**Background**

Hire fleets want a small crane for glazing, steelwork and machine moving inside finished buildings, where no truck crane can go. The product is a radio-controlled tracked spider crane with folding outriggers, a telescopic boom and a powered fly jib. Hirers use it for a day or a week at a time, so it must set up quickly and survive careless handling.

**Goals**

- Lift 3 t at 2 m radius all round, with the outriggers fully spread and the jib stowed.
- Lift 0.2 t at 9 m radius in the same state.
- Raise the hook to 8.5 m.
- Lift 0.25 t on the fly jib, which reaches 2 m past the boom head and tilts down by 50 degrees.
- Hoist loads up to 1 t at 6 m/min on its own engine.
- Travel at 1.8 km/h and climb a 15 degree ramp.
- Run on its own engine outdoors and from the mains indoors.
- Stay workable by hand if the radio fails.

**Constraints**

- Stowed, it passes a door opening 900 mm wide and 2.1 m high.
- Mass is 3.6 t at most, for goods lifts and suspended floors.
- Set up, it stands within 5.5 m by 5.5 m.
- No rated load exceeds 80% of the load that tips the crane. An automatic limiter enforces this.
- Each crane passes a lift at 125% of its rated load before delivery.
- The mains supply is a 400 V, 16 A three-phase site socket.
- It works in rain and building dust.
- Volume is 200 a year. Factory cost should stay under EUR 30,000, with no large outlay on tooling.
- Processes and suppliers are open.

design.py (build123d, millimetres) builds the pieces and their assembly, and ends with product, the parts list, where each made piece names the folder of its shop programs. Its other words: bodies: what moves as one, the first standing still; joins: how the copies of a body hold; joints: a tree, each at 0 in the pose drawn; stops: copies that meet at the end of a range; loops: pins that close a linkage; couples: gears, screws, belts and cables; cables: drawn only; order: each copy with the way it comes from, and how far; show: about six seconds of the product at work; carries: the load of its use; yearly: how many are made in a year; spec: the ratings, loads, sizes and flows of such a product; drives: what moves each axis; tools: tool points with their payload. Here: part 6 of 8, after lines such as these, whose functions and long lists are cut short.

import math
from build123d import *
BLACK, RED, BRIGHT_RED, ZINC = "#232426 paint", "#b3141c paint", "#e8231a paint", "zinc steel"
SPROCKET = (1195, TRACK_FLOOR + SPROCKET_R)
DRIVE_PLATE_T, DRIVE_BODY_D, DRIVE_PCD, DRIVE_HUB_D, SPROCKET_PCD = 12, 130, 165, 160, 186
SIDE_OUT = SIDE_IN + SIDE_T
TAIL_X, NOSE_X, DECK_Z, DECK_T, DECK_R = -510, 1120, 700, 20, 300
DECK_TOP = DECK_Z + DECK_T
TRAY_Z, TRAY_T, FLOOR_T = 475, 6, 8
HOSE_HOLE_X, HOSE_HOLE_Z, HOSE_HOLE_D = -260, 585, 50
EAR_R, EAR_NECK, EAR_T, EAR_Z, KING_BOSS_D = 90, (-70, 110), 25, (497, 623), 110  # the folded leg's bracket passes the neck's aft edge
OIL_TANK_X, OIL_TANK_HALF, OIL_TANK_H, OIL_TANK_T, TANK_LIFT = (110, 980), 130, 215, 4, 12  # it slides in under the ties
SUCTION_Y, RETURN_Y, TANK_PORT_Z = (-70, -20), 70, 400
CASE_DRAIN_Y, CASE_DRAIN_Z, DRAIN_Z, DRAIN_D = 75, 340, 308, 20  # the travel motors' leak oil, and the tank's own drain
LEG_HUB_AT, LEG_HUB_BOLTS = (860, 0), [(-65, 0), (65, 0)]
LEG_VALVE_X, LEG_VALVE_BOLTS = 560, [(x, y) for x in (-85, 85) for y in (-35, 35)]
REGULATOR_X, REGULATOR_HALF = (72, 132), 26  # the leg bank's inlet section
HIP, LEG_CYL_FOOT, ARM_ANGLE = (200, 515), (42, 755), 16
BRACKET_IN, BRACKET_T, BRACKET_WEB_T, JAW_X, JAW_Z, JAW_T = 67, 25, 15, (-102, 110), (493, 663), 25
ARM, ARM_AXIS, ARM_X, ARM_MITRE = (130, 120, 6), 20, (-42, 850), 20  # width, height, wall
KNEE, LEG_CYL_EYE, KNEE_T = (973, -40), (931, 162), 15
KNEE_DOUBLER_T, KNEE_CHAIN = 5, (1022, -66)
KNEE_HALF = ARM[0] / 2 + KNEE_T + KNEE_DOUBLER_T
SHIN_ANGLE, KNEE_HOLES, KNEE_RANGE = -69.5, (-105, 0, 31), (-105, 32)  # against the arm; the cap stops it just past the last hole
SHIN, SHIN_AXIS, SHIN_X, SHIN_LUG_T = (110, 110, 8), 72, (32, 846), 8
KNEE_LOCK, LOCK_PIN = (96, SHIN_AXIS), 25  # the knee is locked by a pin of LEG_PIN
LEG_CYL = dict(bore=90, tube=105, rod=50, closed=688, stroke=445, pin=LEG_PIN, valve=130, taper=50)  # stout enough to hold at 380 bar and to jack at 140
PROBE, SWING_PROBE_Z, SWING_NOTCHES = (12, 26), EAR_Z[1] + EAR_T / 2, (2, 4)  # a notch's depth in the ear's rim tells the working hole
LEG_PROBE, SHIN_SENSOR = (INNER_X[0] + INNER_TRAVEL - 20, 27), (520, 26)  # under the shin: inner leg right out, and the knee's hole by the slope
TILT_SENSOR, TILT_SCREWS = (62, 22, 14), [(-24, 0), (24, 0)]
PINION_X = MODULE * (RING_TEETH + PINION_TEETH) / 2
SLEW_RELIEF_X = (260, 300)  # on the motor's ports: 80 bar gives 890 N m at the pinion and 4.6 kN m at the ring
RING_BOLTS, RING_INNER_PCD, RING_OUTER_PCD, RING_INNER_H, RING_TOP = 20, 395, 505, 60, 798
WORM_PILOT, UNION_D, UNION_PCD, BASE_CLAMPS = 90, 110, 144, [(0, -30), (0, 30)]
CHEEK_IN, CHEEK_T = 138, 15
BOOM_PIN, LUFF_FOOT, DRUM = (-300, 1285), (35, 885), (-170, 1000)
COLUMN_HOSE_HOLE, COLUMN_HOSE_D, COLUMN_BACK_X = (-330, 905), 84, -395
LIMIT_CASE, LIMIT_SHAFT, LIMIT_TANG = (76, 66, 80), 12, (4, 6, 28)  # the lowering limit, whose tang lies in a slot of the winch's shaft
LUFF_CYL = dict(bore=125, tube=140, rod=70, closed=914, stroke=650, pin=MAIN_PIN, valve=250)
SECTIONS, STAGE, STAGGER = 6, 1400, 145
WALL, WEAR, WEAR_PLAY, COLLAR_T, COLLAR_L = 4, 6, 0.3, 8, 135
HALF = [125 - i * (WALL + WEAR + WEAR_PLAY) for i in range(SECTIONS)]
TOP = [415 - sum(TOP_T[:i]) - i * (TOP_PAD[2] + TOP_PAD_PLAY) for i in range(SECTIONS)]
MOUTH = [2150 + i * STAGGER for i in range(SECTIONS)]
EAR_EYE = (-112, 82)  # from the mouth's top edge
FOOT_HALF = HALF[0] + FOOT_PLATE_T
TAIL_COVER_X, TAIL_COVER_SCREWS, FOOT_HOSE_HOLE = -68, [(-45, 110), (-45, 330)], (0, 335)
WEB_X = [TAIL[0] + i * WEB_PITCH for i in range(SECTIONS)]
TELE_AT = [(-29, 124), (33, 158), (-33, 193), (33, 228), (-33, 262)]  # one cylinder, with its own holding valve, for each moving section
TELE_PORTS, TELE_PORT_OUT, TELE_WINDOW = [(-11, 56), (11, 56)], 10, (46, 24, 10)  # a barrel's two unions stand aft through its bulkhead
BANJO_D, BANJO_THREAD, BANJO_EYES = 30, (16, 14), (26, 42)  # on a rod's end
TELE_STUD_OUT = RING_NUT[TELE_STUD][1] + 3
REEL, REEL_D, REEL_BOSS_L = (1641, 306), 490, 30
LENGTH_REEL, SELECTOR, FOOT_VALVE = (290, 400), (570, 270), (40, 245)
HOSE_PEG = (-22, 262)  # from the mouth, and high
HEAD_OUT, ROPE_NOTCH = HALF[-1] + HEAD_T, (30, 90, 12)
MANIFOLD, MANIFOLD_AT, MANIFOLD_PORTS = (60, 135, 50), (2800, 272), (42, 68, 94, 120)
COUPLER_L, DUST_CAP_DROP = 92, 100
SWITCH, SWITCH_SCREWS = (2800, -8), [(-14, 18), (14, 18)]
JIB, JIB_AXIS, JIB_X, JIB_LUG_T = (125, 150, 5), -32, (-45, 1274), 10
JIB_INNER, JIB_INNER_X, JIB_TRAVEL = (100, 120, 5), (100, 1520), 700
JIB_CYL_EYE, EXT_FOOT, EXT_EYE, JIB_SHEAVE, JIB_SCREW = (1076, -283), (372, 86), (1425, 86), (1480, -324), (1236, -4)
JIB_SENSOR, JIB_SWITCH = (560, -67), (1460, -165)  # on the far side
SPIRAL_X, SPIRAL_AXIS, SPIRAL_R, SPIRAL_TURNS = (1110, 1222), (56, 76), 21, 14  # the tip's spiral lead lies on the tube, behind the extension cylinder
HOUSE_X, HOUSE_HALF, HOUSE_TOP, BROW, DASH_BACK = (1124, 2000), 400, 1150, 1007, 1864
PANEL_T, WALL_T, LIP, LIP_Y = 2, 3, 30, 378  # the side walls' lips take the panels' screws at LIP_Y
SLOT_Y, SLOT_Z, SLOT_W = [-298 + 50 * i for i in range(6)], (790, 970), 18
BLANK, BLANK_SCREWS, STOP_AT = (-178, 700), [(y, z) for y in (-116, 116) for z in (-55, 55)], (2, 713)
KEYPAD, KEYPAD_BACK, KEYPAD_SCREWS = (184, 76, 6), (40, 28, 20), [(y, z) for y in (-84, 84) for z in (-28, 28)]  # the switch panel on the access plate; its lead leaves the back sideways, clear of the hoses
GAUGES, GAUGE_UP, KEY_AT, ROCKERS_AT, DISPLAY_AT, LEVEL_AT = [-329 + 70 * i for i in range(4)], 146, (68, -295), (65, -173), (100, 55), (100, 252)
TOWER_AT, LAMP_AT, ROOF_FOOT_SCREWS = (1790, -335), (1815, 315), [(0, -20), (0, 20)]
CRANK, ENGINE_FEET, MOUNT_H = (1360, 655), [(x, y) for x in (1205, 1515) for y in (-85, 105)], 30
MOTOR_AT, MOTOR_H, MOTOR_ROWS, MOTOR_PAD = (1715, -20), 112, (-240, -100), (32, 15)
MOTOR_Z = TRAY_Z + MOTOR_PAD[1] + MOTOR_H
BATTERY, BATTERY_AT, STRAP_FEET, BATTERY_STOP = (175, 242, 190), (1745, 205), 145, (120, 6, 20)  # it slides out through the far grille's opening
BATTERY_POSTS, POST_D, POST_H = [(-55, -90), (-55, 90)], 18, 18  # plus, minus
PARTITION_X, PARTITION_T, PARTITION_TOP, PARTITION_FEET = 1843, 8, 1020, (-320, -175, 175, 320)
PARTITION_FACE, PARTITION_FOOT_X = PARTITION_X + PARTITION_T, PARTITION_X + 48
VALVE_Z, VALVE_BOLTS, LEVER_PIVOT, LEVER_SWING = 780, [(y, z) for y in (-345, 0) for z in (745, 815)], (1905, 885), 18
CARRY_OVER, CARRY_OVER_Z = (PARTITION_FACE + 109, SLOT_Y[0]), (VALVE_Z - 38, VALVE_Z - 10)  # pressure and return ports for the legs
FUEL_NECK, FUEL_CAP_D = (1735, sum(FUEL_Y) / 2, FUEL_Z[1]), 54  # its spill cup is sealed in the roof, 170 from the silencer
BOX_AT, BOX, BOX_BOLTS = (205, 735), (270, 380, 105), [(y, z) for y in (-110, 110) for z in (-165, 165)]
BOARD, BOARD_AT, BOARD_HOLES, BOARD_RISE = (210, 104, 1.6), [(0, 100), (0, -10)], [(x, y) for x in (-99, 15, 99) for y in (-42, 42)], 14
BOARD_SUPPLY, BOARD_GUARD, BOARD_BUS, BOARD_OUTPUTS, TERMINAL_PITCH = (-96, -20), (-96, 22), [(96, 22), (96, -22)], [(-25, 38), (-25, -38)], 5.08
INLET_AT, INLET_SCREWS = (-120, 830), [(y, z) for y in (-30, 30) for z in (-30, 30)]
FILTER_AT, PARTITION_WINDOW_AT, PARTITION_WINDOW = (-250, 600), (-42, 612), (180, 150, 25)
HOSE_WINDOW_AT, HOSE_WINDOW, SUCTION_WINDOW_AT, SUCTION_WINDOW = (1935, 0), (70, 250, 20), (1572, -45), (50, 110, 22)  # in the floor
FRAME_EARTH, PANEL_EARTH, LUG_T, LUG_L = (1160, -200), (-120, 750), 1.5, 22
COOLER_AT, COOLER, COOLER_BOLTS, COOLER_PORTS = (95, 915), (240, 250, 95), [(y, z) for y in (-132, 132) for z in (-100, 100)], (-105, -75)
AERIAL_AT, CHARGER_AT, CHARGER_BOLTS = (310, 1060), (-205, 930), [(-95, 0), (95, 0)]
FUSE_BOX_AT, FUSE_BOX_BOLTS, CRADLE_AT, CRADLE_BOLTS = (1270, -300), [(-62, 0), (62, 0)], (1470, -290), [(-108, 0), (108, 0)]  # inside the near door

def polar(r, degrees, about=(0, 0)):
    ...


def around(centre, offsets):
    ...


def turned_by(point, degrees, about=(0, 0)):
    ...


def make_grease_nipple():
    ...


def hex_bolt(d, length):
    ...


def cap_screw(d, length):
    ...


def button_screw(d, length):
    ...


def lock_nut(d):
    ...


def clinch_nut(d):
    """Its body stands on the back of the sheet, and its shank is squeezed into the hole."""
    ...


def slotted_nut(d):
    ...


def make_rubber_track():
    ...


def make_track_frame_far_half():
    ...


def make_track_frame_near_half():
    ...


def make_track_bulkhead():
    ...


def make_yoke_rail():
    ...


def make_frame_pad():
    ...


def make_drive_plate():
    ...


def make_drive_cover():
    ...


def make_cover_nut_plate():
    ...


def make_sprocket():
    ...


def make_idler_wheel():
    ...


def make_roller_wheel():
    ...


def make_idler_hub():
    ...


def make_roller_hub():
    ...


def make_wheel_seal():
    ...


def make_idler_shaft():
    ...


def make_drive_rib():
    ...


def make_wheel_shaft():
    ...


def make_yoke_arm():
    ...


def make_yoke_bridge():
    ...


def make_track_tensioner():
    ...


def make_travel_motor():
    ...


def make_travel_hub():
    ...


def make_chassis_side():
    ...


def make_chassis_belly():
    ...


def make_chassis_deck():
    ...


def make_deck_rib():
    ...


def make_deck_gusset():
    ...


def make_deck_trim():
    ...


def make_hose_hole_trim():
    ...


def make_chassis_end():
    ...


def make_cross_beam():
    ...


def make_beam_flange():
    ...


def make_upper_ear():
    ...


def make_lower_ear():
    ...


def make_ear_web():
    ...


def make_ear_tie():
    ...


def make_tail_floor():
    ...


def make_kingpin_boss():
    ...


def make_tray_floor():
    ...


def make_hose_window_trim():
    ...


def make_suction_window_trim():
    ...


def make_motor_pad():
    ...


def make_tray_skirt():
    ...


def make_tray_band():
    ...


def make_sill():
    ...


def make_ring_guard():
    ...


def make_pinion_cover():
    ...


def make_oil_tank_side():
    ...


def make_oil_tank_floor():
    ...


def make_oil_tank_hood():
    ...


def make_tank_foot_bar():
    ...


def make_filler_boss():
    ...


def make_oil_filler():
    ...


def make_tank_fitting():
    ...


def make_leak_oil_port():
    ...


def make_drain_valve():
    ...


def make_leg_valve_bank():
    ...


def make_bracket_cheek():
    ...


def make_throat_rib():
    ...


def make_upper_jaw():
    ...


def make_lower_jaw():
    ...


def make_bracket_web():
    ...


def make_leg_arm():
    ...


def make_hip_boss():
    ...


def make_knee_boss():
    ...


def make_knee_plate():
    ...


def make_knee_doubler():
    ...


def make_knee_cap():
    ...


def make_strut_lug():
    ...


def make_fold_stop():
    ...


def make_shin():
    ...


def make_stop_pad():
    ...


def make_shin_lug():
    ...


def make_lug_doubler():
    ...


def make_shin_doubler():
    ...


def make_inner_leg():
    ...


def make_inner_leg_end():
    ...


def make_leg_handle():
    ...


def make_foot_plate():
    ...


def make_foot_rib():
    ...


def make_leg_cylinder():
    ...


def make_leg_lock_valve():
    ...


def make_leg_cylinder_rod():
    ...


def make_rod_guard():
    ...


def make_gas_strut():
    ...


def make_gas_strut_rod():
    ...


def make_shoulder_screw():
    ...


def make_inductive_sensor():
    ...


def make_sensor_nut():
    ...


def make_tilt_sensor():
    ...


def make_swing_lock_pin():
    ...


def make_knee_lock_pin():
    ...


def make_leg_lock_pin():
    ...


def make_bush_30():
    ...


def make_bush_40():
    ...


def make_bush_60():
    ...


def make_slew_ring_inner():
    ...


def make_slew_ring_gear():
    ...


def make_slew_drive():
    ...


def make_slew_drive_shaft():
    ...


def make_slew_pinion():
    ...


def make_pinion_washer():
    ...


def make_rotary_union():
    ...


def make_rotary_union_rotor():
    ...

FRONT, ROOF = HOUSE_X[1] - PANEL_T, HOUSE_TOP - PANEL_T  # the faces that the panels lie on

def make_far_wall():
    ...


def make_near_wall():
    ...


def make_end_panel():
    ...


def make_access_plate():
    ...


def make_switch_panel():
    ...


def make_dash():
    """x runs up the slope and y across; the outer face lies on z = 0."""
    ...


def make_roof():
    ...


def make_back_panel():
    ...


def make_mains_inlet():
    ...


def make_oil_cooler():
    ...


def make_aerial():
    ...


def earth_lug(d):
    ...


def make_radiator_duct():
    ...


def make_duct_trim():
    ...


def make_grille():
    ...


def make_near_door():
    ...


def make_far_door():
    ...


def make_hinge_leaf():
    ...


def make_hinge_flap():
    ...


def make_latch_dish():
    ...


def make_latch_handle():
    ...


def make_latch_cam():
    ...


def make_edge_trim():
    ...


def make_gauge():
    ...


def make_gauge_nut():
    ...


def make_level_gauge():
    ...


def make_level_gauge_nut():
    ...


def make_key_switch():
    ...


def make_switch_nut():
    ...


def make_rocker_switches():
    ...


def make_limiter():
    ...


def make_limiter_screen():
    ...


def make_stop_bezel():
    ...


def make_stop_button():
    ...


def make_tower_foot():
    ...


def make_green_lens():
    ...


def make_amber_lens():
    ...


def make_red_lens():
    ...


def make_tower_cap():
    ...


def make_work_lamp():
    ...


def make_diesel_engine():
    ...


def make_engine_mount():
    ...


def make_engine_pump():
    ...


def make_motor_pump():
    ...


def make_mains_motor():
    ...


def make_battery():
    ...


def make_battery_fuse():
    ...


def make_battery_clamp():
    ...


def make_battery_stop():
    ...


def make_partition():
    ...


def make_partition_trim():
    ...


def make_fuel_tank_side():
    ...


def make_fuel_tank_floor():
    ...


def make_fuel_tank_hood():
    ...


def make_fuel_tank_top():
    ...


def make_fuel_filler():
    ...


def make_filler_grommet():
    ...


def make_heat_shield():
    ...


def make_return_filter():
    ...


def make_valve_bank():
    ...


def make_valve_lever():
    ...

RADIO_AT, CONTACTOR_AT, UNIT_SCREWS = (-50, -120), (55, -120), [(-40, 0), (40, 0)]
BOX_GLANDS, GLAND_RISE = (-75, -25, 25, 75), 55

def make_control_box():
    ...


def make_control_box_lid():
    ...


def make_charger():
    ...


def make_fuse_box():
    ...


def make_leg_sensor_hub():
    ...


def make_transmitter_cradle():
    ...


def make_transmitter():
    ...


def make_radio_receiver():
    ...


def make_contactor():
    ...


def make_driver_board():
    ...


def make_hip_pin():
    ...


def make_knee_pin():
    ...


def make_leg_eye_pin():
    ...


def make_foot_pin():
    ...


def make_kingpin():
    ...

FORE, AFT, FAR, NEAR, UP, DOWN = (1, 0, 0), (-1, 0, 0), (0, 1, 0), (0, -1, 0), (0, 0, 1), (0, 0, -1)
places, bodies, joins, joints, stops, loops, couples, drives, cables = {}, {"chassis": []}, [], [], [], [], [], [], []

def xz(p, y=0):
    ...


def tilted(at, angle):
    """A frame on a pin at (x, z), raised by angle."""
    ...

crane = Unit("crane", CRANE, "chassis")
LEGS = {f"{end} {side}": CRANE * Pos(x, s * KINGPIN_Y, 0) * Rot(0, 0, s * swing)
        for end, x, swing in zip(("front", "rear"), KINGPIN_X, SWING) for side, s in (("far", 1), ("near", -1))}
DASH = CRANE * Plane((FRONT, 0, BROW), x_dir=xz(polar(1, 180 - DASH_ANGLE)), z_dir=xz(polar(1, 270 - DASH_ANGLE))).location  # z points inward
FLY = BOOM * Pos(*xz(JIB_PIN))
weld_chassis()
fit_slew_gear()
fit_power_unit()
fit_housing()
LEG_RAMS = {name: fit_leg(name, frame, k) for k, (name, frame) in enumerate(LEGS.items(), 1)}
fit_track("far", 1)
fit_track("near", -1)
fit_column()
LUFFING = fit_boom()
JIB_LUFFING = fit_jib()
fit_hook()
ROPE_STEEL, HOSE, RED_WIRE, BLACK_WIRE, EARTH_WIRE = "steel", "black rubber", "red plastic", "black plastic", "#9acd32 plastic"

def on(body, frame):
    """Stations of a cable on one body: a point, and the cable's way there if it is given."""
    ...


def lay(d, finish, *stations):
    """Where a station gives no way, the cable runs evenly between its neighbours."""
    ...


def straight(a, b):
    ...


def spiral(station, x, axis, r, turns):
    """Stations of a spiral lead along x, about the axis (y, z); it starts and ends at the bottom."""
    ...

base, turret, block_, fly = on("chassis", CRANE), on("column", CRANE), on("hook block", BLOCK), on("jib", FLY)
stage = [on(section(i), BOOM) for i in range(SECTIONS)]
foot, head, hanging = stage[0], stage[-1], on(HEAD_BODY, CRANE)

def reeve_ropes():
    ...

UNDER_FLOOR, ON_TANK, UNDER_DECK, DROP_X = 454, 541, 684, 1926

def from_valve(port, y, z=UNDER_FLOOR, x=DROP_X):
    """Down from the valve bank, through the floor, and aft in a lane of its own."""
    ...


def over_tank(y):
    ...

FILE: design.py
def pipe_chassis():
    mouth, pump_z, pump_y, rise = OIL_TANK_X[1] + 26, CRANK[1], MOTOR_AT[1] + 55, SUCTION_WINDOW_AT[0]
    a, b = SUCTION_Y
    lay(34, HOSE, base(mouth, a, TANK_PORT_Z, FORE), base(1475, a, TANK_PORT_Z - 25, FORE), base(rise, a, 470, UP), base(rise, -130, 600), base(1500, -265, pump_z), base(CRANK[0] + 38, -270, pump_z, AFT))
    lay(25, HOSE, base(mouth, b, TANK_PORT_Z, FORE), base(1490, b, TANK_PORT_Z, FORE), base(rise, b, 475, UP), base(1595, 15, 565), base(MOTOR_AT[0] - 38, pump_y, MOTOR_Z, FORE))
    lay(18, HOSE, base(CRANK[0], -270, pump_z + 44, UP), base(1440, -270, 800, FORE), base(1640, -160, 800), base(1790, -55, 750), base(1848, -60, 655), base(1900, -30, 660), base(1925, -28, VALVE_Z - 55, UP))
    lay(18, HOSE, base(MOTOR_AT[0] + 38, pump_y, MOTOR_Z, FORE), base(1848, 20, 600, FORE), base(1925, -10, 655), base(1930, -22, VALVE_Z - 55, UP))
    lay(22, HOSE, base(1922, -285, VALVE_Z - 55, DOWN), base(1915, -262, FILTER_AT[1] + 40, DOWN))
    cooler_out, cooler_in = ((HOUSE_X[0] - 48, COOLER_AT[0] + y, COOLER_AT[1] - COOLER[1] / 2 - 14) for y in COOLER_PORTS)
    lay(22, HOSE, base(1915, FILTER_AT[0] + 42, 620, FAR), base(1965, -90, 610), base(1960, 50, 560), base(1935, RETURN_Y, 480, DOWN), base(1860, RETURN_Y, 415, AFT), base(1200, RETURN_Y, 415, AFT),
        base(1088, RETURN_Y, 520, UP), base(1058, cooler_in[1], DECK_Z, UP), base(*cooler_in, UP))
    lay(22, HOSE, base(*cooler_out, DOWN), base(1058, cooler_out[1], DECK_Z, DOWN), base(1088, -18, 570), base(1092, 40, 465), base(mouth, RETURN_Y, TANK_PORT_Z, AFT))
    for y in (-CASE_DRAIN_Y, CASE_DRAIN_Y):  # case drains of the travel motors
        lay(13, HOSE, base(mouth, y, CASE_DRAIN_Z, FORE), base(*xz(polar(DRIVE_BODY_D / 2, 135, SPROCKET), y), (1, 0, -1)))
    for k, y in enumerate((-110, -94, 94, 110)):  # travel motors
        lay(13, HOSE, *from_valve(-150 + 30 * k, y, UNDER_FLOOR - 16, DROP_X + 13), base(1290, y, UNDER_FLOOR - 16, AFT), base(SPROCKET[0], y, SPROCKET[1] + DRIVE_BODY_D / 2, DOWN))
    for k, y in enumerate((-124, -110, -96, 96, 110, 124)):  # luffing, winch and boom, to the rotary union
        s, z = math.copysign(1, y), 610 + 30 * (k % 3)
        lay(13, HOSE, *from_valve(-190 + 30 * k, y), *over_tank(y), base(260, y, ON_TANK, AFT), base(145, y, 585), base(50, 0.9 * y, z, AFT), base(0, s * UNION_D / 2, z, (0, -s, 0)))
    for y in (36, 50):  # slew motor
        lay(13, HOSE, *from_valve(y - 90, y), *over_tank(y), base(770, y, ON_TANK, AFT), base(PINION_X + SLEW_RELIEF_X[1], 2 * y - 8, 620, AFT))
    for y, s, z in zip((-45, 8), (-1, 1), CARRY_OVER_Z):  # from the carry-over ports to the leg bank's flow regulator, and back
        lay(13, HOSE, base(*CARRY_OVER, z, FAR), base(CARRY_OVER[0], -120, z, FAR), base(CARRY_OVER[0] - 14, y / 2 - 45, 660, DOWN), *from_valve(y, y)[1:], base(1130, y, UNDER_FLOOR, AFT), base(1050, y, 540, UP),
            base(1040, s * 55, 700, UP), base(960, s * 55, 770, AFT), base(730, s * 72, 785, AFT), base(LEG_VALVE_X + REGULATOR_X[1] - 18, s * REGULATOR_HALF, 785, (0, -s, 0)))
    for name, frame in LEG_RAMS.items():
        s, ram = (1 if "far" in name else -1), on(name + " cylinder barrel", frame)
        for k in (0, 1):
            y = s * (12 - 24 * k)
            valve = [ram(-30, y, 115), ram(LEG_CYL["valve"] + 10, 1.5 * y, 84, FORE)]
            if "front" in name:
                x = LEG_VALVE_X + 18 + 36 * k
                lay(11, HOSE, base(x, s * 22, DECK_TOP + 97, UP), base(x + 55, s * 45, 915), base(x + 175, s * 115, 925), *valve)  # the arch pays out as the leg goes down
            else:
                x, lane, z = LEG_VALVE_X - 18 - 36 * k, s * (128 - 14 * k), HOSE_HOLE_Z + 7 - 14 * k
                lay(11, HOSE, base(x, s * 22, DECK_TOP + 97, UP), base(x + 90, s * (60 + 14 * k), 850, FORE), base(900, s * (70 + 14 * k), 800), base(1010, s * (70 + 14 * k), 735, DOWN), base(950, s * (80 + 14 * k), UNDER_DECK - 2, AFT),
                    base(800, lane, UNDER_DECK, AFT), base(-175, lane, UNDER_DECK, AFT), base(HOSE_HOLE_X + 15, s * 90, z + 35), base(HOSE_HOLE_X, s * SIDE_OUT, z, (0, s, 0)), base(HOSE_HOLE_X - 20, s * (235 - 14 * k), 700, UP), *valve)


def from_union(y):
    a = 180 - 0.6 * y
    return [turret(*polar(UNION_D / 2, a), 756, (*polar(1, a), 0)), turret(-112, y, RING_TOP + 10, UP)]


def out_of_column(y, dx, dz):
    x, z = COLUMN_HOSE_HOLE
    return [*from_union(y), turret(-200, y, 850, AFT), turret(x + dx + 25, y / 2 - 55, z + dz - 15), turret(x + dx, -CHEEK_IN - 8, z + dz, NEAR)]


def pipe_boom():
    luffing, jib_ram = on("luffing barrel", LUFFING), on("jib cylinder barrel", JIB_LUFFING)
    skin = -FOOT_HALF
    for k in (0, 1):
        y = 55 + 18 * k
        lay(13, HOSE, *from_union(y), turret(-70, y, 850, FORE), turret(35, y, 832, FORE), luffing(130, 30 + 26 * k, -92), luffing(LUFF_CYL["valve"], 24 * k - 12, -LUFF_CYL["tube"] / 2 - 24, FORE))
        lay(13, HOSE, *out_of_column(20 * k - 10, 22, 16 * k - 8), turret(-305, -235 - 28 * k, 975, UP), turret(DRUM[0] - 28, -235 - 28 * k, DRUM[1] + 62, FORE))
        lay(14, HOSE, *out_of_column(-70 + 20 * k, -16, 18 * k - 9), turret(-365 + 30 * k, -192, 990, UP), turret(-375 + 60 * k, -190, 1120), turret(-350 + 55 * k, -192, 1290), foot(135 + 25 * k, -200, 150 - 15 * k),
            foot(290, -195, 215 - 25 * k), foot(SELECTOR[0] - 85, skin - 42, SELECTOR[1] + 30 - 20 * k, FORE))
        lay(14, HOSE, foot(SELECTOR[0] - 25 + 50 * k, skin - 42, SELECTOR[1] - 70, DOWN), foot(490 + 45 * k, -178, -40 * k), foot(340 + 35 * k, -176, -67 - 72 * k), foot(230 - 30 * k, -176, -18 - 80 * k), foot(175 - 30 * k, -172, 90 - 50 * k),
            foot(FOOT_VALVE[0] + 28, skin - 18, FOOT_VALVE[1] + 18 - 36 * k, AFT))
        lay(11, HOSE, foot(FOOT_VALVE[0], skin - 52, FOOT_VALVE[1] + 18 - 36 * k, NEAR), foot(20, skin - 95 - 14 * k, 300, UP), foot(14 * k - 7, skin - 10, FOOT_HOSE_HOLE[1], FAR), foot(-20, -70 + 25 * k, 270, DOWN),
            foot(WEB_X[0] - TELE_STUD_OUT - BANJO_EYES[k], TELE_AT[0][0], TELE_AT[0][1] + BANJO_D / 2, DOWN))
    for i in range(1, SECTIONS - 1):  # behind each bulkhead two bent pipes lead from the sequence valve to the next rod
        for port, eye in zip(sorted(around(TELE_AT[i - 1], TELE_PORTS), key=lambda p: math.dist(p, TELE_AT[i])), BANJO_EYES):
            way = (Vector(TELE_AT[i]) - Vector(port)).normalized()
            end = Vector(TELE_AT[i]) - way * BANJO_D / 2
            lay(10, ZINC, stage[i](WEB_X[i] - TELE_PORT_OUT, *port, AFT), stage[i](WEB_X[i] - TELE_STUD_OUT - eye, end.X, end.Y, (0, way.X, way.Y)))
    for k, port in enumerate(MANIFOLD_PORTS):
        lane, y = -45 - 18 * k, -HALF[0] - REEL_BOSS_L - 34 - 14 * k
        lay(11, HOSE, foot(SELECTOR[0] + 65 - 20 * k, skin - 20, SELECTOR[1] + 150, (0.3, 0, 1)), foot(SELECTOR[0] + 150, lane - 30, TOP[0] + 45), foot(SELECTOR[0] + 330, lane, TOP[0] + 8, FORE), foot(REEL[0] - 260, lane, TOP[0] + 8, FORE),
            foot(REEL[0] - 80 + 14 * k, -HALF[0] - 16, TOP[0] + 5), foot(REEL[0] - 21 + 14 * k, -HALF[0] - 22, REEL[1] + 45, DOWN))
        lay(13, HOSE, *straight(foot(*xz(polar(REEL_D / 2 - 15, -65, REEL), y)), foot(MOUTH[0] + HOSE_PEG[0] - 30, y, HOSE_PEG[1] + 14)), stage[1](MOUTH[1] + HOSE_PEG[0], y + 14, HOSE_PEG[1] + 24, FORE),
            head(MANIFOLD_AT[0] - MANIFOLD[0] / 2 - 48, -HEAD_OUT - port, MANIFOLD_AT[1], FORE))
        leaves = head(MANIFOLD_AT[0] + MANIFOLD[0] / 2 + COUPLER_L, -HEAD_OUT - port, MANIFOLD_AT[1], FORE)
        if k < 2:
            lay(13, HOSE, leaves, head(3005, -145 - 22 * k, 245), head(3205, -250 - 20 * k, -20), jib_ram(270 - 55 * k, -200 - 20 * k, -70), jib_ram(262 - 94 * k, -24, -86, FAR))  # the bow pays out as the jib is lowered
        else:
            lay(13, HOSE, leaves, fly(-80, -135 - 14 * k, 15), fly(150, -125, 55 + 6 * k), fly(330, -95, 165), fly(470, -50, 300 - 20 * k), fly(640 - 60 * (k - 2), 0, 235), fly(EXT_FOOT[0] + 245 - 55 * (k - 2), 0, EXT_FOOT[1] + 72, DOWN))

# Supply rails
#   Oil: 200 bar, 30 L/min from the diesel's pump or 10 L/min from the mains motor's, to the valve bank with its dump valve;
#     back through the filter and the cooler, which sheds 2.8 kW at 40 K. Its six sections work both tracks, slew, luffing, boom and winch.
#     The slew motor has cross-line reliefs of 80 bar. The carry-over outlet feeds the leg bank, whose regulator passes 14 L/min
#     (8 degrees a second on one leg, 2 on all four) and returns the rest.
#   12 V: 60 Ah battery, charged by the 40 A alternator or, on mains, by the 25 A charger. 16 mm2 to the starter; 6 mm2 from a 40 A fuse on the post
#     to the fuse box's stud. From there 2.5 mm2 to the key switch (20 A) and the charger (25 A), and 1.5 mm2 with 10 A each to the cooler's fan
#     and, through the stop relays, to each driver board and the fuel valve. The key feeds limiter, switch panel, receiver and stop circuit (5 A, 0.75 mm2).
#   400 V, 9 A: inlet, motor starter with overload and short-circuit trip, motor; 4 x 2.5 mm2 with the earth core. The charger hangs on the
#     starter's line side. Back panel and frame have earth studs of their own.
# Loads and inputs
#   Each board has 12 high-side outputs of 2 A, and measures the current of each pair. Outputs 1 to 4 are fed only through its guard plug.
#   Board 1: the 1.5 A coils of the six sections. Guarded by the limiter's contact 1, which opens at overload, overwind or a lost sensor:
#     hoist up, extend, luff down and luff up. Drawing in stays free, and so does lowering the hook as far as the lowering limit.
#   Lowering limit: its contact opens with three turns left on the drum, and reaches the limiter by two ways of the slip ring. The limiter
#     then bars hoist down, at board 1 over CAN 1 and at the hand lever by the dump valve. A broken lead does the same.
#   Board 2: 8 leg coils, 2 selector coils through the slip ring, dump valve, contactor. Guarded by contact 2, which closes only with the boom
#     stowed: the four coils that raise the legs.
#   Dump valve: shuts only while it is fed, through contact 3. That opens when a spool switch shows a barred motion, so it stops the hand levers too.
#   CAN 1: receiver, board 2, board 1, limiter, switch panel. The transmitter works crane, legs and tracks. In lever mode board 2 obeys
#     the switch panel instead, while a key is held: eight keys for the legs, and two for the jib's selector. Contact 2 guards the legs as before.
#   CAN 2, to the limiter: leg sensor hub (of each leg the swing hole, shin slope, inner leg and ground pressure), slew encoder and, through the
#     slip ring, the length reel (boom length and angle, luffing pressures, both overwind switches, jib slope). The limiter drives the signal tower.
#     The reel's six cores: 12 V, 0 V, CAN high and CAN low to the jib's sensor, and one back from each overwind switch, which the 12 V core feeds.
#   Stop circuit: key, stop button, the receiver's stop relay and the coils of the stop relays, in series; in lever mode the mode switch bridges the receiver.
#     Either stop button, or a lost signal, drops every coil, the contactor and the fuel valve.
#     The brakes of tracks and winch are spring-applied and released by oil pressure.
def wire():
    dash, box_x, low, high = on("chassis", DASH), PARTITION_FACE + GLAND_RISE, BOX_AT[1] - BOX[1] / 2, BOX_AT[1] + BOX[1] / 2
    gland = [BOX_AT[0] + y for y in BOX_GLANDS]
    plus, minus = ((x, y, TRAY_Z + BATTERY[2] + POST_H + 4 * (y < BATTERY_AT[1])) for x, y in around(BATTERY_AT, BATTERY_POSTS))
    board = lambda k, y, z: base(PARTITION_FACE + BOARD_RISE + BOARD[2], BOX_AT[0] + y, BOX_AT[1] + BOARD_AT[k][1] + z, AFT)
    unit_top = lambda at, rise, dz=0: base(PARTITION_FACE + BOARD_RISE + rise, BOX_AT[0] + at[0], BOX_AT[1] + at[1] + dz, AFT)
    above = lambda k, dy=0, way=UP: base(box_x, gland[k] + dy, high, way)
    below = lambda k, dy=0, way=DOWN: base(box_x, gland[k] + dy, low, way)
    back = lambda stations: [(body, p, way and [-v for v in way]) for body, p, way in stations[::-1]]
    lay(10, RED_WIRE, base(*plus, UP), base(1590, 120, 745), base(CRANK[0] + 150, 40, CRANK[1] + 75, NEAR))
    lay(10, BLACK_WIRE, base(*minus, UP), base(1640, 215, 735), base(1560, 130, 660), base(CRANK[0] + 115, 110, CRANK[1], AFT))
    lay(6, RED_WIRE, base(CRANK[0] + 150, 90, CRANK[1] + 180, NEAR), base(CRANK[0] + 185, 62, CRANK[1] + 125), base(CRANK[0] + 150, 40, CRANK[1] + 90, NEAR))  # alternator
    fuses = lambda dx, dy: base(FUSE_BOX_AT[0] + dx, FUSE_BOX_AT[1] + dy, TRAY_Z + 55, UP)
    past_engine = lambda k: [fuses(28 - 8 * k, -25), base(1300 - 8 * k, -345, 720 + 8 * k), base(1560, -330, 790 + 8 * k)]
    into_box = lambda k: [*past_engine(k), base(1700, -110, 805 + 6 * k), base(1805, -30 + 6 * k, 720), base(1848, -28 + 6 * k, 625, FORE), base(1900, 20 + 6 * k, 520), base(1908, 95 + 4 * k, 500), below(0, 6 * k - 12, UP)]
    limiter = lambda dx, dy: dash(DISPLAY_AT[0] + dx, DISPLAY_AT[1] + dy, 38, DOWN)
    lay(7, RED_WIRE, *past_engine(5), base(1595, -80, 790), base(1625, 90, 750), base(plus[0], plus[1] + 45, plus[2], DOWN))
    lay(7, BLACK_WIRE, *past_engine(6), base(1590, -95, 780), base(1640, 100, 762), base(1680, 230, 750), base(*minus, DOWN))
    lay(8, BLACK_WIRE, *past_engine(7), base(1720, -325, 1020), base(1840, -305, 1050), dash(*KEY_AT, 45, DOWN))
    lay(8, BLACK_WIRE, *past_engine(8), base(1700, -270, 905), base(PARTITION_X - 62, CHARGER_AT[0] - 50, CHARGER_AT[1], FORE))
    lay(6, BLACK_WIRE, fuses(-40, 20), base(1175, -230, 680), base(1150, -20, 790), base(HOUSE_X[0], COOLER_AT[0] - 80, COOLER_AT[1] - 80, AFT))  # cooler's fan
    lay(5, RED_WIRE, dash(KEY_AT[0] + 6, KEY_AT[1], 45, UP), base(1780, -240, 1040), base(1600, -170, 900), base(CRANK[0] + 150, -130, CRANK[1] + 100, FAR))  # starter solenoid
    lay(5, RED_WIRE, fuses(38, -25), base(1310, -338, 715), base(1500, -240, 850), base(1530, -90, 835), base(CRANK[0] + 115, -40, CRANK[1] + 160, AFT))  # fuel valve
    lay(3, RED_WIRE, dash(KEY_AT[0] - 6, KEY_AT[1], 45, UP), base(1905, -150, 985), base(1935, 30, 900), base(1935, 30, 780), base(FRONT - 32, STOP_AT[0], STOP_AT[1] + 4, FORE))
    lay(3, RED_WIRE, base(FRONT - 32, STOP_AT[0], STOP_AT[1] - 4, AFT), base(1935, 40, 620), base(1935, 70, 505), base(1915, 160, 500), below(1, -6, UP), base(1920, 170, 580), unit_top(RADIO_AT, 36, -20))
    lay(5, BLACK_WIRE, *into_box(4), base(1922, 146, 585), unit_top(RADIO_AT, 36, -10))  # the receiver's supply, and its stop relay's lead to the fuse box
    lay(4, BLACK_WIRE, *back([unit_top(RADIO_AT, 36, 25)]), base(1940, 250, 800), above(3, 10), base(1880, 290, 1050), base(1700, 312, 1115), base(1250, 312, 1095), base(HOUSE_X[0] + 14, *AERIAL_AT, AFT))
    for k in (0, 1):
        for pole, finish in enumerate((RED_WIRE, BLACK_WIRE)):
            lay(3, finish, *into_box(2 * k + pole), base(box_x + 12, 108 + 4 * pole, 660 + 90 * (1 - k)), board(k, BOARD_SUPPLY[0], BOARD_SUPPLY[1] + (pole - 0.5) * TERMINAL_PITCH))
        lay(6, BLACK_WIRE, *back([board(k, *BOARD_GUARD)]), base(box_x + 18, 180, 870 - 30 * k), above(2, 8 * k - 11), base(1900, 150, 985 + 8 * k), limiter(20, 20 + 10 * k))  # contacts 1 and 2
    upper, (y, z) = BOARD_OUTPUTS
    lay(10, BLACK_WIRE, *back([board(0, *upper)]), above(0), base(1915, 60, 985), base(1866, -5, 910), base(1864, SLOT_Y[-1] + 20, VALVE_Z + 55, DOWN))
    lay(10, BLACK_WIRE, *back([board(0, y, z)]), base(box_x + 15, 215, 850), above(1, 6), base(1925, 90, 1000), base(1880, -8, 935), base(1878, SLOT_Y[-1] + 24, VALVE_Z + 55, DOWN))
    lay(7, BLACK_WIRE, *back([board(1, y + 10, z)]), base(box_x + 25, 205, 780), above(1, -8), base(1905, 120, 975), limiter(-20, 25))  # dump valve, to contact 3; selector coils, on to the slip ring's loom
    lay(8, BLACK_WIRE, *back([limiter(-20, -20)]), base(1935, 5, 930), base(1940, SLOT_Y[-1] + 24, VALVE_Z + 55, DOWN))  # dump valve and spool switches
    lay(5, BLACK_WIRE, base(HOUSE_X[1] + PANEL_T - 12, BLANK[0] + KEYPAD_BACK[0] / 2, BLANK[1], FAR), base(1978, -28, 760, UP), base(1972, -25, 900, UP), base(1945, -8, 985), limiter(-35, -46))  # switch panel: supply and CAN 1
    lay(8, BLACK_WIRE, *back([board(1, *upper)]), base(box_x + 30, 185, 710), base(box_x + 20, 192, 640), below(2, -11), base(1925, 160, 500), base(1935, 95, 480), base(1860, 22, 424, AFT), base(1130, 22, 424, AFT), base(1018, 18, 560, UP), base(1012, -85, 705, UP), base(900, -100, 750, AFT), base(LEG_VALVE_X + 70, -92, DECK_TOP + 48, AFT))
    lay(10, BLACK_WIRE, *back([board(1, y - 20, z)]), base(box_x + 20, 205, 640), below(2), base(1935, 170, 497), base(1945, 95, 478), base(1865, 22, 436, AFT), base(1140, 22, 436, AFT), base(1030, 30, 560, UP), base(1025, 85, 705, UP), base(900, 100, 750, AFT), base(LEG_VALVE_X + 70, 92, DECK_TOP + 48, AFT))
    aft = lambda k: [*back([limiter(-30, 10 * k - 5)]), base(1925, 45 + 10 * k, 900), base(1955, 45 + 10 * k, 600, DOWN), base(1955, 25 + 10 * k, 478, DOWN), base(1870, 9 * k - 5, 436, AFT), base(1140, 9 * k - 5, 436, AFT)]
    lay(8, BLACK_WIRE, *aft(0), base(1060, -8, 500), base(990, -40, ON_TANK, AFT), base(240, -40, ON_TANK, AFT), base(32, 0, DECK_TOP - 150, AFT))  # slip ring and slew encoder
    lay(6, BLACK_WIRE, *aft(1), base(1035, -12, 560), base(990, 0, DECK_Z, UP), base(965, 5, 750, AFT), base(LEG_HUB_AT[0] + 50, 15, DECK_TOP + 22, AFT))
    bus_out, bus_in = BOARD_BUS
    lay(5, BLACK_WIRE, *back([unit_top(RADIO_AT, 36, 12)]), base(box_x + 20, 220, 685), board(1, *bus_in))
    lay(5, BLACK_WIRE, *back([board(1, *bus_out)]), base(box_x, BOX_AT[0] + bus_in[0], BOX_AT[1] + 45, UP), board(0, *bus_in))
    lay(4, BLACK_WIRE, *back([board(1, y + 24, z)]), base(box_x, 268, 685), base(box_x + 15, BOX_AT[0] + CONTACTOR_AT[0], BOX_AT[1] + CONTACTOR_AT[1] + 35, DOWN))
    lay(8, BLACK_WIRE, *back([board(0, *bus_out)]), above(3, -6), base(1895, 190, 1005), limiter(0, 0))
    lay(5, BLACK_WIRE, dash(KEY_AT[0], KEY_AT[1] - 6, 45, UP), dash(90, -120, 80), limiter(20, -30))  # the limiter's supply
    lay(5, BLACK_WIRE, dash(DISPLAY_AT[0], DISPLAY_AT[1] + 40, 38, UP), dash(100, 170, 75), dash(*LEVEL_AT, 45, DOWN))
    lay(5, BLACK_WIRE, dash(KEY_AT[0], KEY_AT[1] + 6, 45, UP), dash(66, -235, 75), dash(*ROCKERS_AT, 2, DOWN))
    lay(8, BLACK_WIRE, *(dash(GAUGE_UP, y, 49, FAR) for y in GAUGES), base(1760, -60, 1055), base(1520, -40, 1050), base(CRANK[0] + 30, -15, CRANK[1] + 340, DOWN))  # one loom from the senders
    lay(6, BLACK_WIRE, dash(DISPLAY_AT[0], DISPLAY_AT[1] - 40, 38, UP), base(1830, -150, 1060), base(*TOWER_AT, HOUSE_TOP, UP))
    lay(6, BLACK_WIRE, dash(ROCKERS_AT[0], ROCKERS_AT[1] + 24, 2, UP), dash(ROCKERS_AT[0], ROCKERS_AT[1] + 24, 36, UP), base(1825, 0, 1075), base(1812, 240, 1085), base(*LAMP_AT, HOUSE_TOP, UP))
    lay(12, HOSE, base(HOUSE_X[0] + 30, *INLET_AT, FORE), base(1260, -230, 850), base(1560, -215, 850), base(1760, -30, 790), base(1815, 0, 690), base(1848, 0, 650), base(1905, 30, 540), base(1918, 200, 495), below(3, -7, UP), base(PARTITION_FACE + 48, gland[3] - 25, BOX_AT[1] + CONTACTOR_AT[1] - 35, UP))
    lay(12, HOSE, base(PARTITION_FACE + 50, gland[3] + 3, BOX_AT[1] + CONTACTOR_AT[1] - 35, DOWN), below(3, 7), base(1915, 210, 500), base(1885, 0, 545), base(1848, -95, 640), base(1826, -115, 690), base(1812, -135, 725), base(MOTOR_AT[0] + 55, -135, MOTOR_Z + 135, AFT))
    lay(8, HOSE, base(PARTITION_FACE + 60, gland[3] - 10, BOX_AT[1] + CONTACTOR_AT[1] + 35, UP), base(1940, 235, 800), above(2, 9), base(1880, 170, 1030), base(1810, -20, 1045), base(PARTITION_X - 30, CHARGER_AT[0] + 60, CHARGER_AT[1] + 55, DOWN))  # charger
    panel_lug = base(HOUSE_X[0] + PANEL_T + 3.5, PANEL_EARTH[0] - LUG_L, PANEL_EARTH[1], NEAR)
    lay(5, EARTH_WIRE, panel_lug, base(1168, -150, 780), base(HOUSE_X[0] + 30, INLET_AT[0], INLET_AT[1] - 15, AFT))
    lay(5, EARTH_WIRE, panel_lug, base(1145, -170, 690), base(1158, -155, 530), base(FRAME_EARTH[0], FRAME_EARTH[1] + LUG_L, TRAY_Z + 3.5, NEAR))
    for dy in (-6, 6):  # fuel feed and return
        lay(8, HOSE, base(FUEL_NECK[0] + dy, FUEL_NECK[1] - 18, FUEL_NECK[2] + 18, NEAR), base(1700 + dy, -30, 1025), base(1660 + dy, -65, 900, DOWN), base(1585, -55 + dy, 800), base(CRANK[0] + 115, dy, CRANK[1] + 160, AFT))

    sensor = foot(LENGTH_REEL[0] - 80, -FOOT_HALF - 50, LENGTH_REEL[1] - 15, FORE)
    lay(8, BLACK_WIRE, *out_of_column(-28, 3, 25), turret(-340, -172, 1000, UP), turret(-335, -170, 1200), foot(100, -175, 90), foot(150, -180, 300), sensor)
    lay(6, BLACK_WIRE, foot(LENGTH_REEL[0] + 80, -FOOT_HALF - 50, LENGTH_REEL[1] - 15, FORE), foot(480, -225, 340), foot(SELECTOR[0] - 22, -FOOT_HALF - 85, SELECTOR[1], FORE))
    luffing = on("luffing barrel", LUFFING)
    lay(6, BLACK_WIRE, *from_union(34), turret(-70, 36, 850, FORE), turret(35, 36, 826, FORE), luffing(125, 14, -91), luffing(246, 0, -136, FORE), luffing(LUFF_CYL["valve"] + 20, 0, -LUFF_CYL["tube"] / 2 - 42, UP))  # pressure senders
    x, z = COLUMN_HOSE_HOLE
    lay(6, BLACK_WIRE, *from_union(24), turret(-200, 24, 850, AFT), turret(x + 25, 67, z - 15), turret(x, CHEEK_IN + 8, z, FAR), turret(x + 30, 240, z + 60), turret(DRUM[0] - LIMIT_CASE[0] / 2, 255, DRUM[1], FORE))  # lowering limit, two cores
    eyes = [stage[i](MOUTH[i] + EAR_EYE[0], -HALF[i] - COLLAR_T - 19, TOP[i] + EAR_EYE[1], FORE) for i in range(SECTIONS - 1)]
    lay(5, BLACK_WIRE, foot(LENGTH_REEL[0] + 10, -FOOT_HALF - 30, LENGTH_REEL[1] + 110, FORE), *eyes, head(2745, -HEAD_OUT - 12, 330), head(2755, -HEAD_OUT - 12, 180), head(SWITCH[0], -HEAD_OUT - 18, SWITCH[1] + 45, DOWN))
    skin = JIB[0] / 2 + TILT_SENSOR[2] / 2
    lay(5, BLACK_WIRE, head(2745, -HEAD_OUT - 12, 330, UP), head(2800, 0, 350, FAR), head(2950, 110, 365), fly(0, 115, 75), fly(250, skin + 12, -8), fly(JIB_SENSOR[0] - TILT_SENSOR[0] / 2, skin, JIB_SENSOR[1], FORE))  # plugged in while the jib is pinned on
    tip, level = on("jib tip", FLY), SPIRAL_AXIS[1] - SPIRAL_R
    lay(5, BLACK_WIRE, fly(JIB_SENSOR[0] + TILT_SENSOR[0] / 2, skin, JIB_SENSOR[1], FORE), fly(690, skin + 4, 20), fly(730, skin, 50), fly(790, 46, level, FORE), fly(SPIRAL_X[0] - 35, 24, level, FORE),
        *spiral(fly, SPIRAL_X, SPIRAL_AXIS, SPIRAL_R, SPIRAL_TURNS), fly(SPIRAL_X[1] + 35, 88, level, FORE), tip(1330, 88, level, FORE),
        tip(JIB_SWITCH[0], JIB_INNER[0] / 2 + JIB_LUG_T + 18, JIB_SWITCH[1] + 45, DOWN))  # polyurethane spiral lead: its turns hold 1.85 m for the jib's 0.7 m of travel


def wire_legs():
    for name, frame in LEGS.items():
        s, arm_frame = (1 if "far" in name else -1), frame * tilted(HIP, ARM_ANGLE)
        bracket, arm, shin = on(name + " bracket", frame), on(name + " arm", arm_frame), on(name + " shin", arm_frame * tilted(KNEE, SHIN_ANGLE))
        ram, web, under = on(name + " cylinder barrel", LEG_RAMS[name]), EAR_R + PROBE[1] - 1, SHIN_AXIS - SHIN[1] / 2 - TILT_SENSOR[2] / 2
        if "front" in name:
            way = [base(LEG_HUB_AT[0] - 25, s * 25, DECK_TOP + 15, (0, s, 0)), base(800, s * 130, DECK_TOP + 12)]
        else:
            way = [base(LEG_HUB_AT[0] + 25, s * 25, DECK_TOP + 15, (0, s, 0)), base(945, s * 42, 748, FORE), base(985, s * 45, 712, DOWN), base(940, s * 60, UNDER_DECK, AFT), base(800, s * 101, UNDER_DECK, AFT), base(-175, s * 101, UNDER_DECK, AFT),
                   base(HOSE_HOLE_X + 28, s * 80, HOSE_HOLE_Z + 25), base(HOSE_HOLE_X + 13, s * SIDE_OUT, HOSE_HOLE_Z, (0, s, 0)), base(HOSE_HOLE_X + 5, s * 205, 690, UP)]
        lay(6, BLACK_WIRE, *way, bracket(-90, 54, 715), bracket(0, 54, 700, FORE), bracket(92, 54, 708, FORE), bracket(web, 50, 685, DOWN), bracket(web, PROBE[0] / 2, SWING_PROBE_Z, NEAR))
        lay(4, BLACK_WIRE, bracket(web, -PROBE[0] / 2, SWING_PROBE_Z, NEAR), bracket(web, -50, 675, UP), bracket(90, -54, 700, AFT), bracket(LEG_CYL_FOOT[0], -54, 700, AFT), bracket(-20, -54, LEG_CYL_FOOT[1], UP),
            ram(70, -50, 80, FORE), ram(LEG_CYL["valve"], -50, 84, FORE), ram(LEG_CYL["valve"] + 30, -24, 84, FAR))  # ground pressure switch, with a slack loop behind the cylinder's eye
        lock = turned_by(KNEE_LOCK, SHIN_ANGLE, KNEE)
        lay(4, ZINC, arm(KNEE_CHAIN[0], -KNEE_HALF - 2.5, KNEE_CHAIN[1] - 5, DOWN), arm(1020, -KNEE_HALF - 18, -240, FORE), on(name + " knee lock", arm_frame)(*xz(lock, -KNEE_HALF - 42), UP))  # the lock pin's chain
        # The shin's lead is clipped down the web to below the folded arm's end, enters the arm from there, and has its slack between the knee plates
        clipped = JAW_X[1] + 3
        lay(5, BLACK_WIRE, bracket(clipped, 0, SWING_PROBE_Z - PROBE[0] / 2, DOWN), bracket(clipped, -25, 500, DOWN), bracket(clipped, 0, 475, FAR), arm(-15, 40, 50, FORE),
            arm(ARM_X[1], 26, 60, FORE), arm(915, 26, -30), shin(10, 26, -42), shin(120, 26, under - 3, FORE), shin(SHIN_SENSOR[0] - TILT_SENSOR[0] / 2, SHIN_SENSOR[1], under, FORE))
        lay(4, BLACK_WIRE, shin(SHIN_SENSOR[0] + TILT_SENSOR[0] / 2, SHIN_SENSOR[1], under, FORE), shin(LEG_PROBE[0] - PROBE[0] / 2, LEG_PROBE[1], under - 7, FORE))


reeve_ropes()
pipe_chassis()
pipe_boom()
wire()
wire_legs()


def copies(name, piece):
    return [place * piece for place in places[name]]


if __name__ == "__main__":
    assembly = Compound(children=[
        *copies("Chassis belly", make_chassis_belly()),  # Chassis belly
        *copies("Chassis side", make_chassis_side()),  # Chassis side
        *copies("Ear tie", make_ear_tie()),  # Ear tie
        *copies("Tail floor", make_tail_floor()),  # Tail floor
        *copies("Chassis end", make_chassis_end()),  # Chassis end
        *copies("Chassis deck", make_chassis_deck()),  # Chassis deck
        *copies("Deck rib", make_deck_rib()),  # Deck rib
        *copies("Deck gusset", make_deck_gusset()),  # Deck gusset
        *copies("Ring guard", make_ring_guard()),  # Ring guard
        *copies("Cross beam", make_cross_beam()),  # Cross beam
        *copies("Beam flange", make_beam_flange()),  # Beam flange
        *copies("Lower ear", make_lower_ear()),  # Lower ear
        *copies("Ear web", make_ear_web()),  # Ear web
        *copies("Upper ear", make_upper_ear()),  # Upper ear
        *copies("Kingpin boss", make_kingpin_boss()),  # Kingpin boss
        *copies("Tray floor", make_tray_floor()),  # Tray floor
        *copies("Motor pad", make_motor_pad()),  # Motor pad
        *copies("Tray skirt", make_tray_skirt()),  # Tray skirt
        *copies("Tray band", make_tray_band()),  # Tray band
        *copies("Sill", make_sill()),  # Sill
        *copies("Battery stop", make_battery_stop()),  # Battery stop
        *copies("Bush 60", make_bush_60()),  # Bush 60
        *copies("Deck trim", make_deck_trim()),  # Deck trim
        *copies("Hose window trim", make_hose_window_trim()),  # Hose window trim
        *copies("Suction window trim", make_suction_window_trim()),  # Suction window trim
        *copies("Hose hole trim", make_hose_hole_trim()),  # Hose hole trim
        *copies("Slew drive", make_slew_drive()),  # Slew drive
        *copies("Slew drive shaft", make_slew_drive_shaft()),  # Slew drive shaft
        *copies("Bolt M12x40", hex_bolt(12, 40)),  # Bolt M12x40
        *copies("Oil tank hood", make_oil_tank_hood()),  # Oil tank hood
        *copies("Oil tank side", make_oil_tank_side()),  # Oil tank side
        *copies("Oil tank floor", make_oil_tank_floor()),  # Oil tank floor
        *copies("Tank fitting", make_tank_fitting()),  # Tank fitting
        *copies("Leak oil port", make_leak_oil_port()),  # Leak oil port
        *copies("Drain valve", make_drain_valve()),  # Drain valve
        *copies("Tank foot bar", make_tank_foot_bar()),  # Tank foot bar
        *copies("Filler boss", make_filler_boss()),  # Filler boss
        *copies("Bolt M8x20", hex_bolt(8, 20)),  # Bolt M8x20
        *copies("Oil filler", make_oil_filler()),  # Oil filler
        *copies("Rotary union", make_rotary_union()),  # Rotary union
        *copies("Rotary union rotor", make_rotary_union_rotor()),  # Rotary union rotor
        *copies("Bolt M10x30", hex_bolt(10, 30)),  # Bolt M10x30
        *copies("Slew ring inner", make_slew_ring_inner()),  # Slew ring inner
        *copies("Slew ring gear", make_slew_ring_gear()),  # Slew ring gear
        *copies("Bolt M16x80", hex_bolt(16, 80)),  # Bolt M16x80
        *copies("Slew pinion", make_slew_pinion()),  # Slew pinion
        *copies("Pinion washer", make_pinion_washer()),  # Pinion washer
        *copies("Bolt M12x25", hex_bolt(12, 25)),  # Bolt M12x25
        *copies("Pinion cover", make_pinion_cover()),  # Pinion cover
        *copies("Bolt M8x16", hex_bolt(8, 16)),  # Bolt M8x16
        *copies("Leg valve bank", make_leg_valve_bank()),  # Leg valve bank
        *copies("Leg sensor hub", make_leg_sensor_hub()),  # Leg sensor hub
        *copies("Cap screw M8x35", cap_screw(8, 35)),  # Cap screw M8x35
        *copies("Bolt M8x10", hex_bolt(8, 10)),  # Bolt M8x10
        *copies("Engine mount", make_engine_mount()),  # Engine mount
        *copies("Bolt M10x20", hex_bolt(10, 20)),  # Bolt M10x20
        *copies("Battery", make_battery()),  # Battery
        *copies("Battery clamp", make_battery_clamp()),  # Battery clamp
        *copies("Bolt M8x12", hex_bolt(8, 12)),  # Bolt M8x12
        *copies("Battery fuse", make_battery_fuse()),  # Battery fuse
        *copies("Fuse box", make_fuse_box()),  # Fuse box
        *copies("Transmitter cradle", make_transmitter_cradle()),  # Transmitter cradle
        *copies("Transmitter", make_transmitter()),  # Transmitter
        *copies("Charger", make_charger()),  # Charger
        *copies("Diesel engine", make_diesel_engine()),  # Diesel engine
        *copies("Engine pump", make_engine_pump()),  # Engine pump
        *copies("Cap screw M10x30", cap_screw(10, 30)),  # Cap screw M10x30
        *copies("Bolt M10x22", hex_bolt(10, 22)),  # Bolt M10x22
        *copies("Mains motor", make_mains_motor()),  # Mains motor
        *copies("Motor pump", make_motor_pump()),  # Motor pump
        *copies("Fuel tank hood", make_fuel_tank_hood()),  # Fuel tank hood
        *copies("Fuel tank side", make_fuel_tank_side()),  # Fuel tank side
        *copies("Fuel tank top", make_fuel_tank_top()),  # Fuel tank top
        *copies("Fuel tank floor", make_fuel_tank_floor()),  # Fuel tank floor
        *copies("Fuel filler", make_fuel_filler()),  # Fuel filler
        *copies("Heat shield", make_heat_shield()),  # Heat shield
        *copies("Partition", make_partition()),  # Partition
        *copies("Partition trim", make_partition_trim()),  # Partition trim
        *copies("Valve bank", make_valve_bank()),  # Valve bank
        *copies("Valve lever", make_valve_lever()),  # Valve lever
        *copies("Cap screw M8x22", cap_screw(8, 22)),  # Cap screw M8x22
        *copies("Return filter", make_return_filter()),  # Return filter
        *copies("Cap screw M8x16", cap_screw(8, 16)),  # Cap screw M8x16
        *copies("Control box", make_control_box()),  # Control box
        *copies("Button screw M6x10", button_screw(6, 10)),  # Button screw M6x10
        *copies("Driver board", make_driver_board()),  # Driver board
        *copies("Cap screw M3x8", cap_screw(3, 8)),  # Cap screw M3x8
        *copies("Radio receiver", make_radio_receiver()),  # Radio receiver
        *copies("Cap screw M4x10", cap_screw(4, 10)),  # Cap screw M4x10
        *copies("Contactor", make_contactor()),  # Contactor
        *copies("Control box lid", make_control_box_lid()),  # Control box lid
        *copies("Button screw M5x16", button_screw(5, 16)),  # Button screw M5x16
        *copies("Far wall", make_far_wall()),  # Far wall
        *copies("Radiator duct", make_radiator_duct()),  # Radiator duct
        *copies("Clinch nut M6", clinch_nut(6)),  # Clinch nut M6
        *copies("Clinch nut M5", clinch_nut(5)),  # Clinch nut M5
        *copies("Clinch nut M8", clinch_nut(8)),  # Clinch nut M8
        *copies("Edge trim", make_edge_trim()),  # Edge trim
        *copies("Duct trim", make_duct_trim()),  # Duct trim
        *copies("Grille", make_grille()),  # Grille
        *copies("Far door", make_far_door()),  # Far door
        *copies("Latch dish", make_latch_dish()),  # Latch dish
        *copies("Latch handle", make_latch_handle()),  # Latch handle
        *copies("Button screw M5x6", button_screw(5, 6)),  # Button screw M5x6
        *copies("Latch cam", make_latch_cam()),  # Latch cam
        *copies("Hinge leaf", make_hinge_leaf()),  # Hinge leaf
        *copies("Hinge flap", make_hinge_flap()),  # Hinge flap
        *copies("Button screw M5x12", button_screw(5, 12)),  # Button screw M5x12
        *copies("Button screw M5x10", button_screw(5, 10)),  # Button screw M5x10
        *copies("Near wall", make_near_wall()),  # Near wall
        *copies("Near door", make_near_door()),  # Near door
        *copies("Back panel", make_back_panel()),  # Back panel
        *copies("Button screw M6x12", button_screw(6, 12)),  # Button screw M6x12
        *copies("Lock nut M6", lock_nut(6)),  # Lock nut M6
        *copies("Mains inlet", make_mains_inlet()),  # Mains inlet
        *copies("Oil cooler", make_oil_cooler()),  # Oil cooler
        *copies("Aerial", make_aerial()),  # Aerial
        *copies("Earth lug M6", earth_lug(6)),  # Earth lug M6
        *copies("Earth lug M8", earth_lug(8)),  # Earth lug M8
        *copies("Dash", make_dash()),  # Dash
        *copies("Gauge", make_gauge()),  # Gauge
        *copies("Gauge nut", make_gauge_nut()),  # Gauge nut
        *copies("Level gauge", make_level_gauge()),  # Level gauge
        *copies("Level gauge nut", make_level_gauge_nut()),  # Level gauge nut
        *copies("Key switch", make_key_switch()),  # Key switch
        *copies("Switch nut", make_switch_nut()),  # Switch nut
        *copies("Rocker switches", make_rocker_switches()),  # Rocker switches
        *copies("Limiter", make_limiter()),  # Limiter
        *copies("Limiter screen", make_limiter_screen()),  # Limiter screen
        *copies("End panel", make_end_panel()),  # End panel
        *copies("Stop bezel", make_stop_bezel()),  # Stop bezel
        *copies("Stop button", make_stop_button()),  # Stop button
        *copies("Access plate", make_access_plate()),  # Access plate
        *copies("Switch panel", make_switch_panel()),  # Switch panel
        *copies("Roof", make_roof()),  # Roof
        *copies("Filler grommet", make_filler_grommet()),  # Filler grommet
        *copies("Tower foot", make_tower_foot()),  # Tower foot
        *copies("Green lens", make_green_lens()),  # Green lens
        *copies("Amber lens", make_amber_lens()),  # Amber lens
        *copies("Red lens", make_red_lens()),  # Red lens
        *copies("Tower cap", make_tower_cap()),  # Tower cap
        *copies("Work lamp", make_work_lamp()),  # Work lamp
        *copies("Bracket web", make_bracket_web()),  # Bracket web
        *copies("Lower jaw", make_lower_jaw()),  # Lower jaw
        *copies("Upper jaw", make_upper_jaw()),  # Upper jaw
        *copies("Bracket cheek", make_bracket_cheek()),  # Bracket cheek
        *copies("Throat rib", make_throat_rib()),  # Throat rib
        *copies("Inductive sensor", make_inductive_sensor()),  # Inductive sensor
        *copies("Sensor nut", make_sensor_nut()),  # Sensor nut
        *copies("Tilt sensor", make_tilt_sensor()),  # Tilt sensor
        *copies("Cap screw M5x20", cap_screw(5, 20)),  # Cap screw M5x20
        *copies("Kingpin", make_kingpin()),  # Kingpin
        *copies("Ring nut M60", slotted_nut(60)),  # Ring nut M60
        *copies("Grease nipple", make_grease_nipple()),  # Grease nipple
        *copies("Cap screw M16x45", cap_screw(16, 45)),  # Cap screw M16x45
        *copies("Swing lock pin", make_swing_lock_pin()),  # Swing lock pin
        *copies("Leg arm", make_leg_arm()),  # Leg arm
        *copies("Hip boss", make_hip_boss()),  # Hip boss
        *copies("Knee plate", make_knee_plate()),  # Knee plate
        *copies("Knee doubler", make_knee_doubler()),  # Knee doubler
        *copies("Knee cap", make_knee_cap()),  # Knee cap
        *copies("Strut lug", make_strut_lug()),  # Strut lug
        *copies("Fold stop", make_fold_stop()),  # Fold stop

        *copies("Bush 40", make_bush_40()),  # Bush 40
        *copies("Hip pin", make_hip_pin()),  # Hip pin
        *copies("Ring nut M40", slotted_nut(40)),  # Ring nut M40
        *copies("Shin", make_shin()),  # Shin
        *copies("Shin lug", make_shin_lug()),  # Shin lug
        *copies("Lug doubler", make_lug_doubler()),  # Lug doubler
        *copies("Knee boss", make_knee_boss()),  # Knee boss
        *copies("Shin doubler", make_shin_doubler()),  # Shin doubler
        *copies("Stop pad", make_stop_pad()),  # Stop pad
        *copies("Inner leg", make_inner_leg()),  # Inner leg
        *copies("Inner leg end", make_inner_leg_end()),  # Inner leg end
        *copies("Leg handle", make_leg_handle()),  # Leg handle
        *copies("Cap screw M10x25", cap_screw(10, 25)),  # Cap screw M10x25
        *copies("Leg lock pin", make_leg_lock_pin()),  # Leg lock pin
        *copies("Foot plate", make_foot_plate()),  # Foot plate
        *copies("Foot rib", make_foot_rib()),  # Foot rib
        *copies("Foot pin", make_foot_pin()),  # Foot pin
        *copies("Ring nut M30", slotted_nut(30)),  # Ring nut M30
        *copies("Knee pin", make_knee_pin()),  # Knee pin
        *copies("Leg eye pin", make_leg_eye_pin()),  # Leg eye pin
        *copies("Knee lock pin", make_knee_lock_pin()),  # Knee lock pin
        *copies("Gas strut", make_gas_strut()),  # Gas strut
        *copies("Gas strut rod", make_gas_strut_rod()),  # Gas strut rod
        *copies("Shoulder screw", make_shoulder_screw()),  # Shoulder screw
        *copies("Leg cylinder", make_leg_cylinder()),  # Leg cylinder
        *copies("Leg cylinder rod", make_leg_cylinder_rod()),  # Leg cylinder rod
        *copies("Leg lock valve", make_leg_lock_valve()),  # Leg lock valve
        *copies("Rod guard", make_rod_guard()),  # Rod guard
        *copies("Track frame far half", make_track_frame_far_half()),  # Track frame far half
        *copies("Track frame near half", make_track_frame_near_half()),  # Track frame near half
        *copies("Track bulkhead", make_track_bulkhead()),  # Track bulkhead
        *copies("Yoke rail", make_yoke_rail()),  # Yoke rail
        *copies("Frame pad", make_frame_pad()),  # Frame pad
        *copies("Cover nut plate", make_cover_nut_plate()),  # Cover nut plate
        *copies("Drive plate", make_drive_plate()),  # Drive plate
        *copies("Drive rib", make_drive_rib()),  # Drive rib
        *copies("Yoke bridge", make_yoke_bridge()),  # Yoke bridge
        *copies("Yoke arm", make_yoke_arm()),  # Yoke arm
        *copies("Track tensioner", make_track_tensioner()),  # Track tensioner
        *copies("Bolt M16x30", hex_bolt(16, 30)),  # Bolt M16x30
        *copies("Idler hub", make_idler_hub()),  # Idler hub
        *copies("Idler wheel", make_idler_wheel()),  # Idler wheel
        *copies("Bush 30", make_bush_30()),  # Bush 30
        *copies("Wheel shaft", make_wheel_shaft()),  # Wheel shaft
        *copies("Idler shaft", make_idler_shaft()),  # Idler shaft
        *copies("Wheel seal", make_wheel_seal()),  # Wheel seal
        *copies("Roller hub", make_roller_hub()),  # Roller hub
        *copies("Roller wheel", make_roller_wheel()),  # Roller wheel
        *copies("Travel motor", make_travel_motor()),  # Travel motor
        *copies("Travel hub", make_travel_hub()),  # Travel hub
        *copies("Cap screw M12x25", cap_screw(12, 25)),  # Cap screw M12x25
        *copies("Sprocket", make_sprocket()),  # Sprocket
        *copies("Cap screw M10x40", cap_screw(10, 40)),  # Cap screw M10x40
        *copies("Drive cover", make_drive_cover()),  # Drive cover
        *copies("Rubber track", make_rubber_track()),  # Rubber track
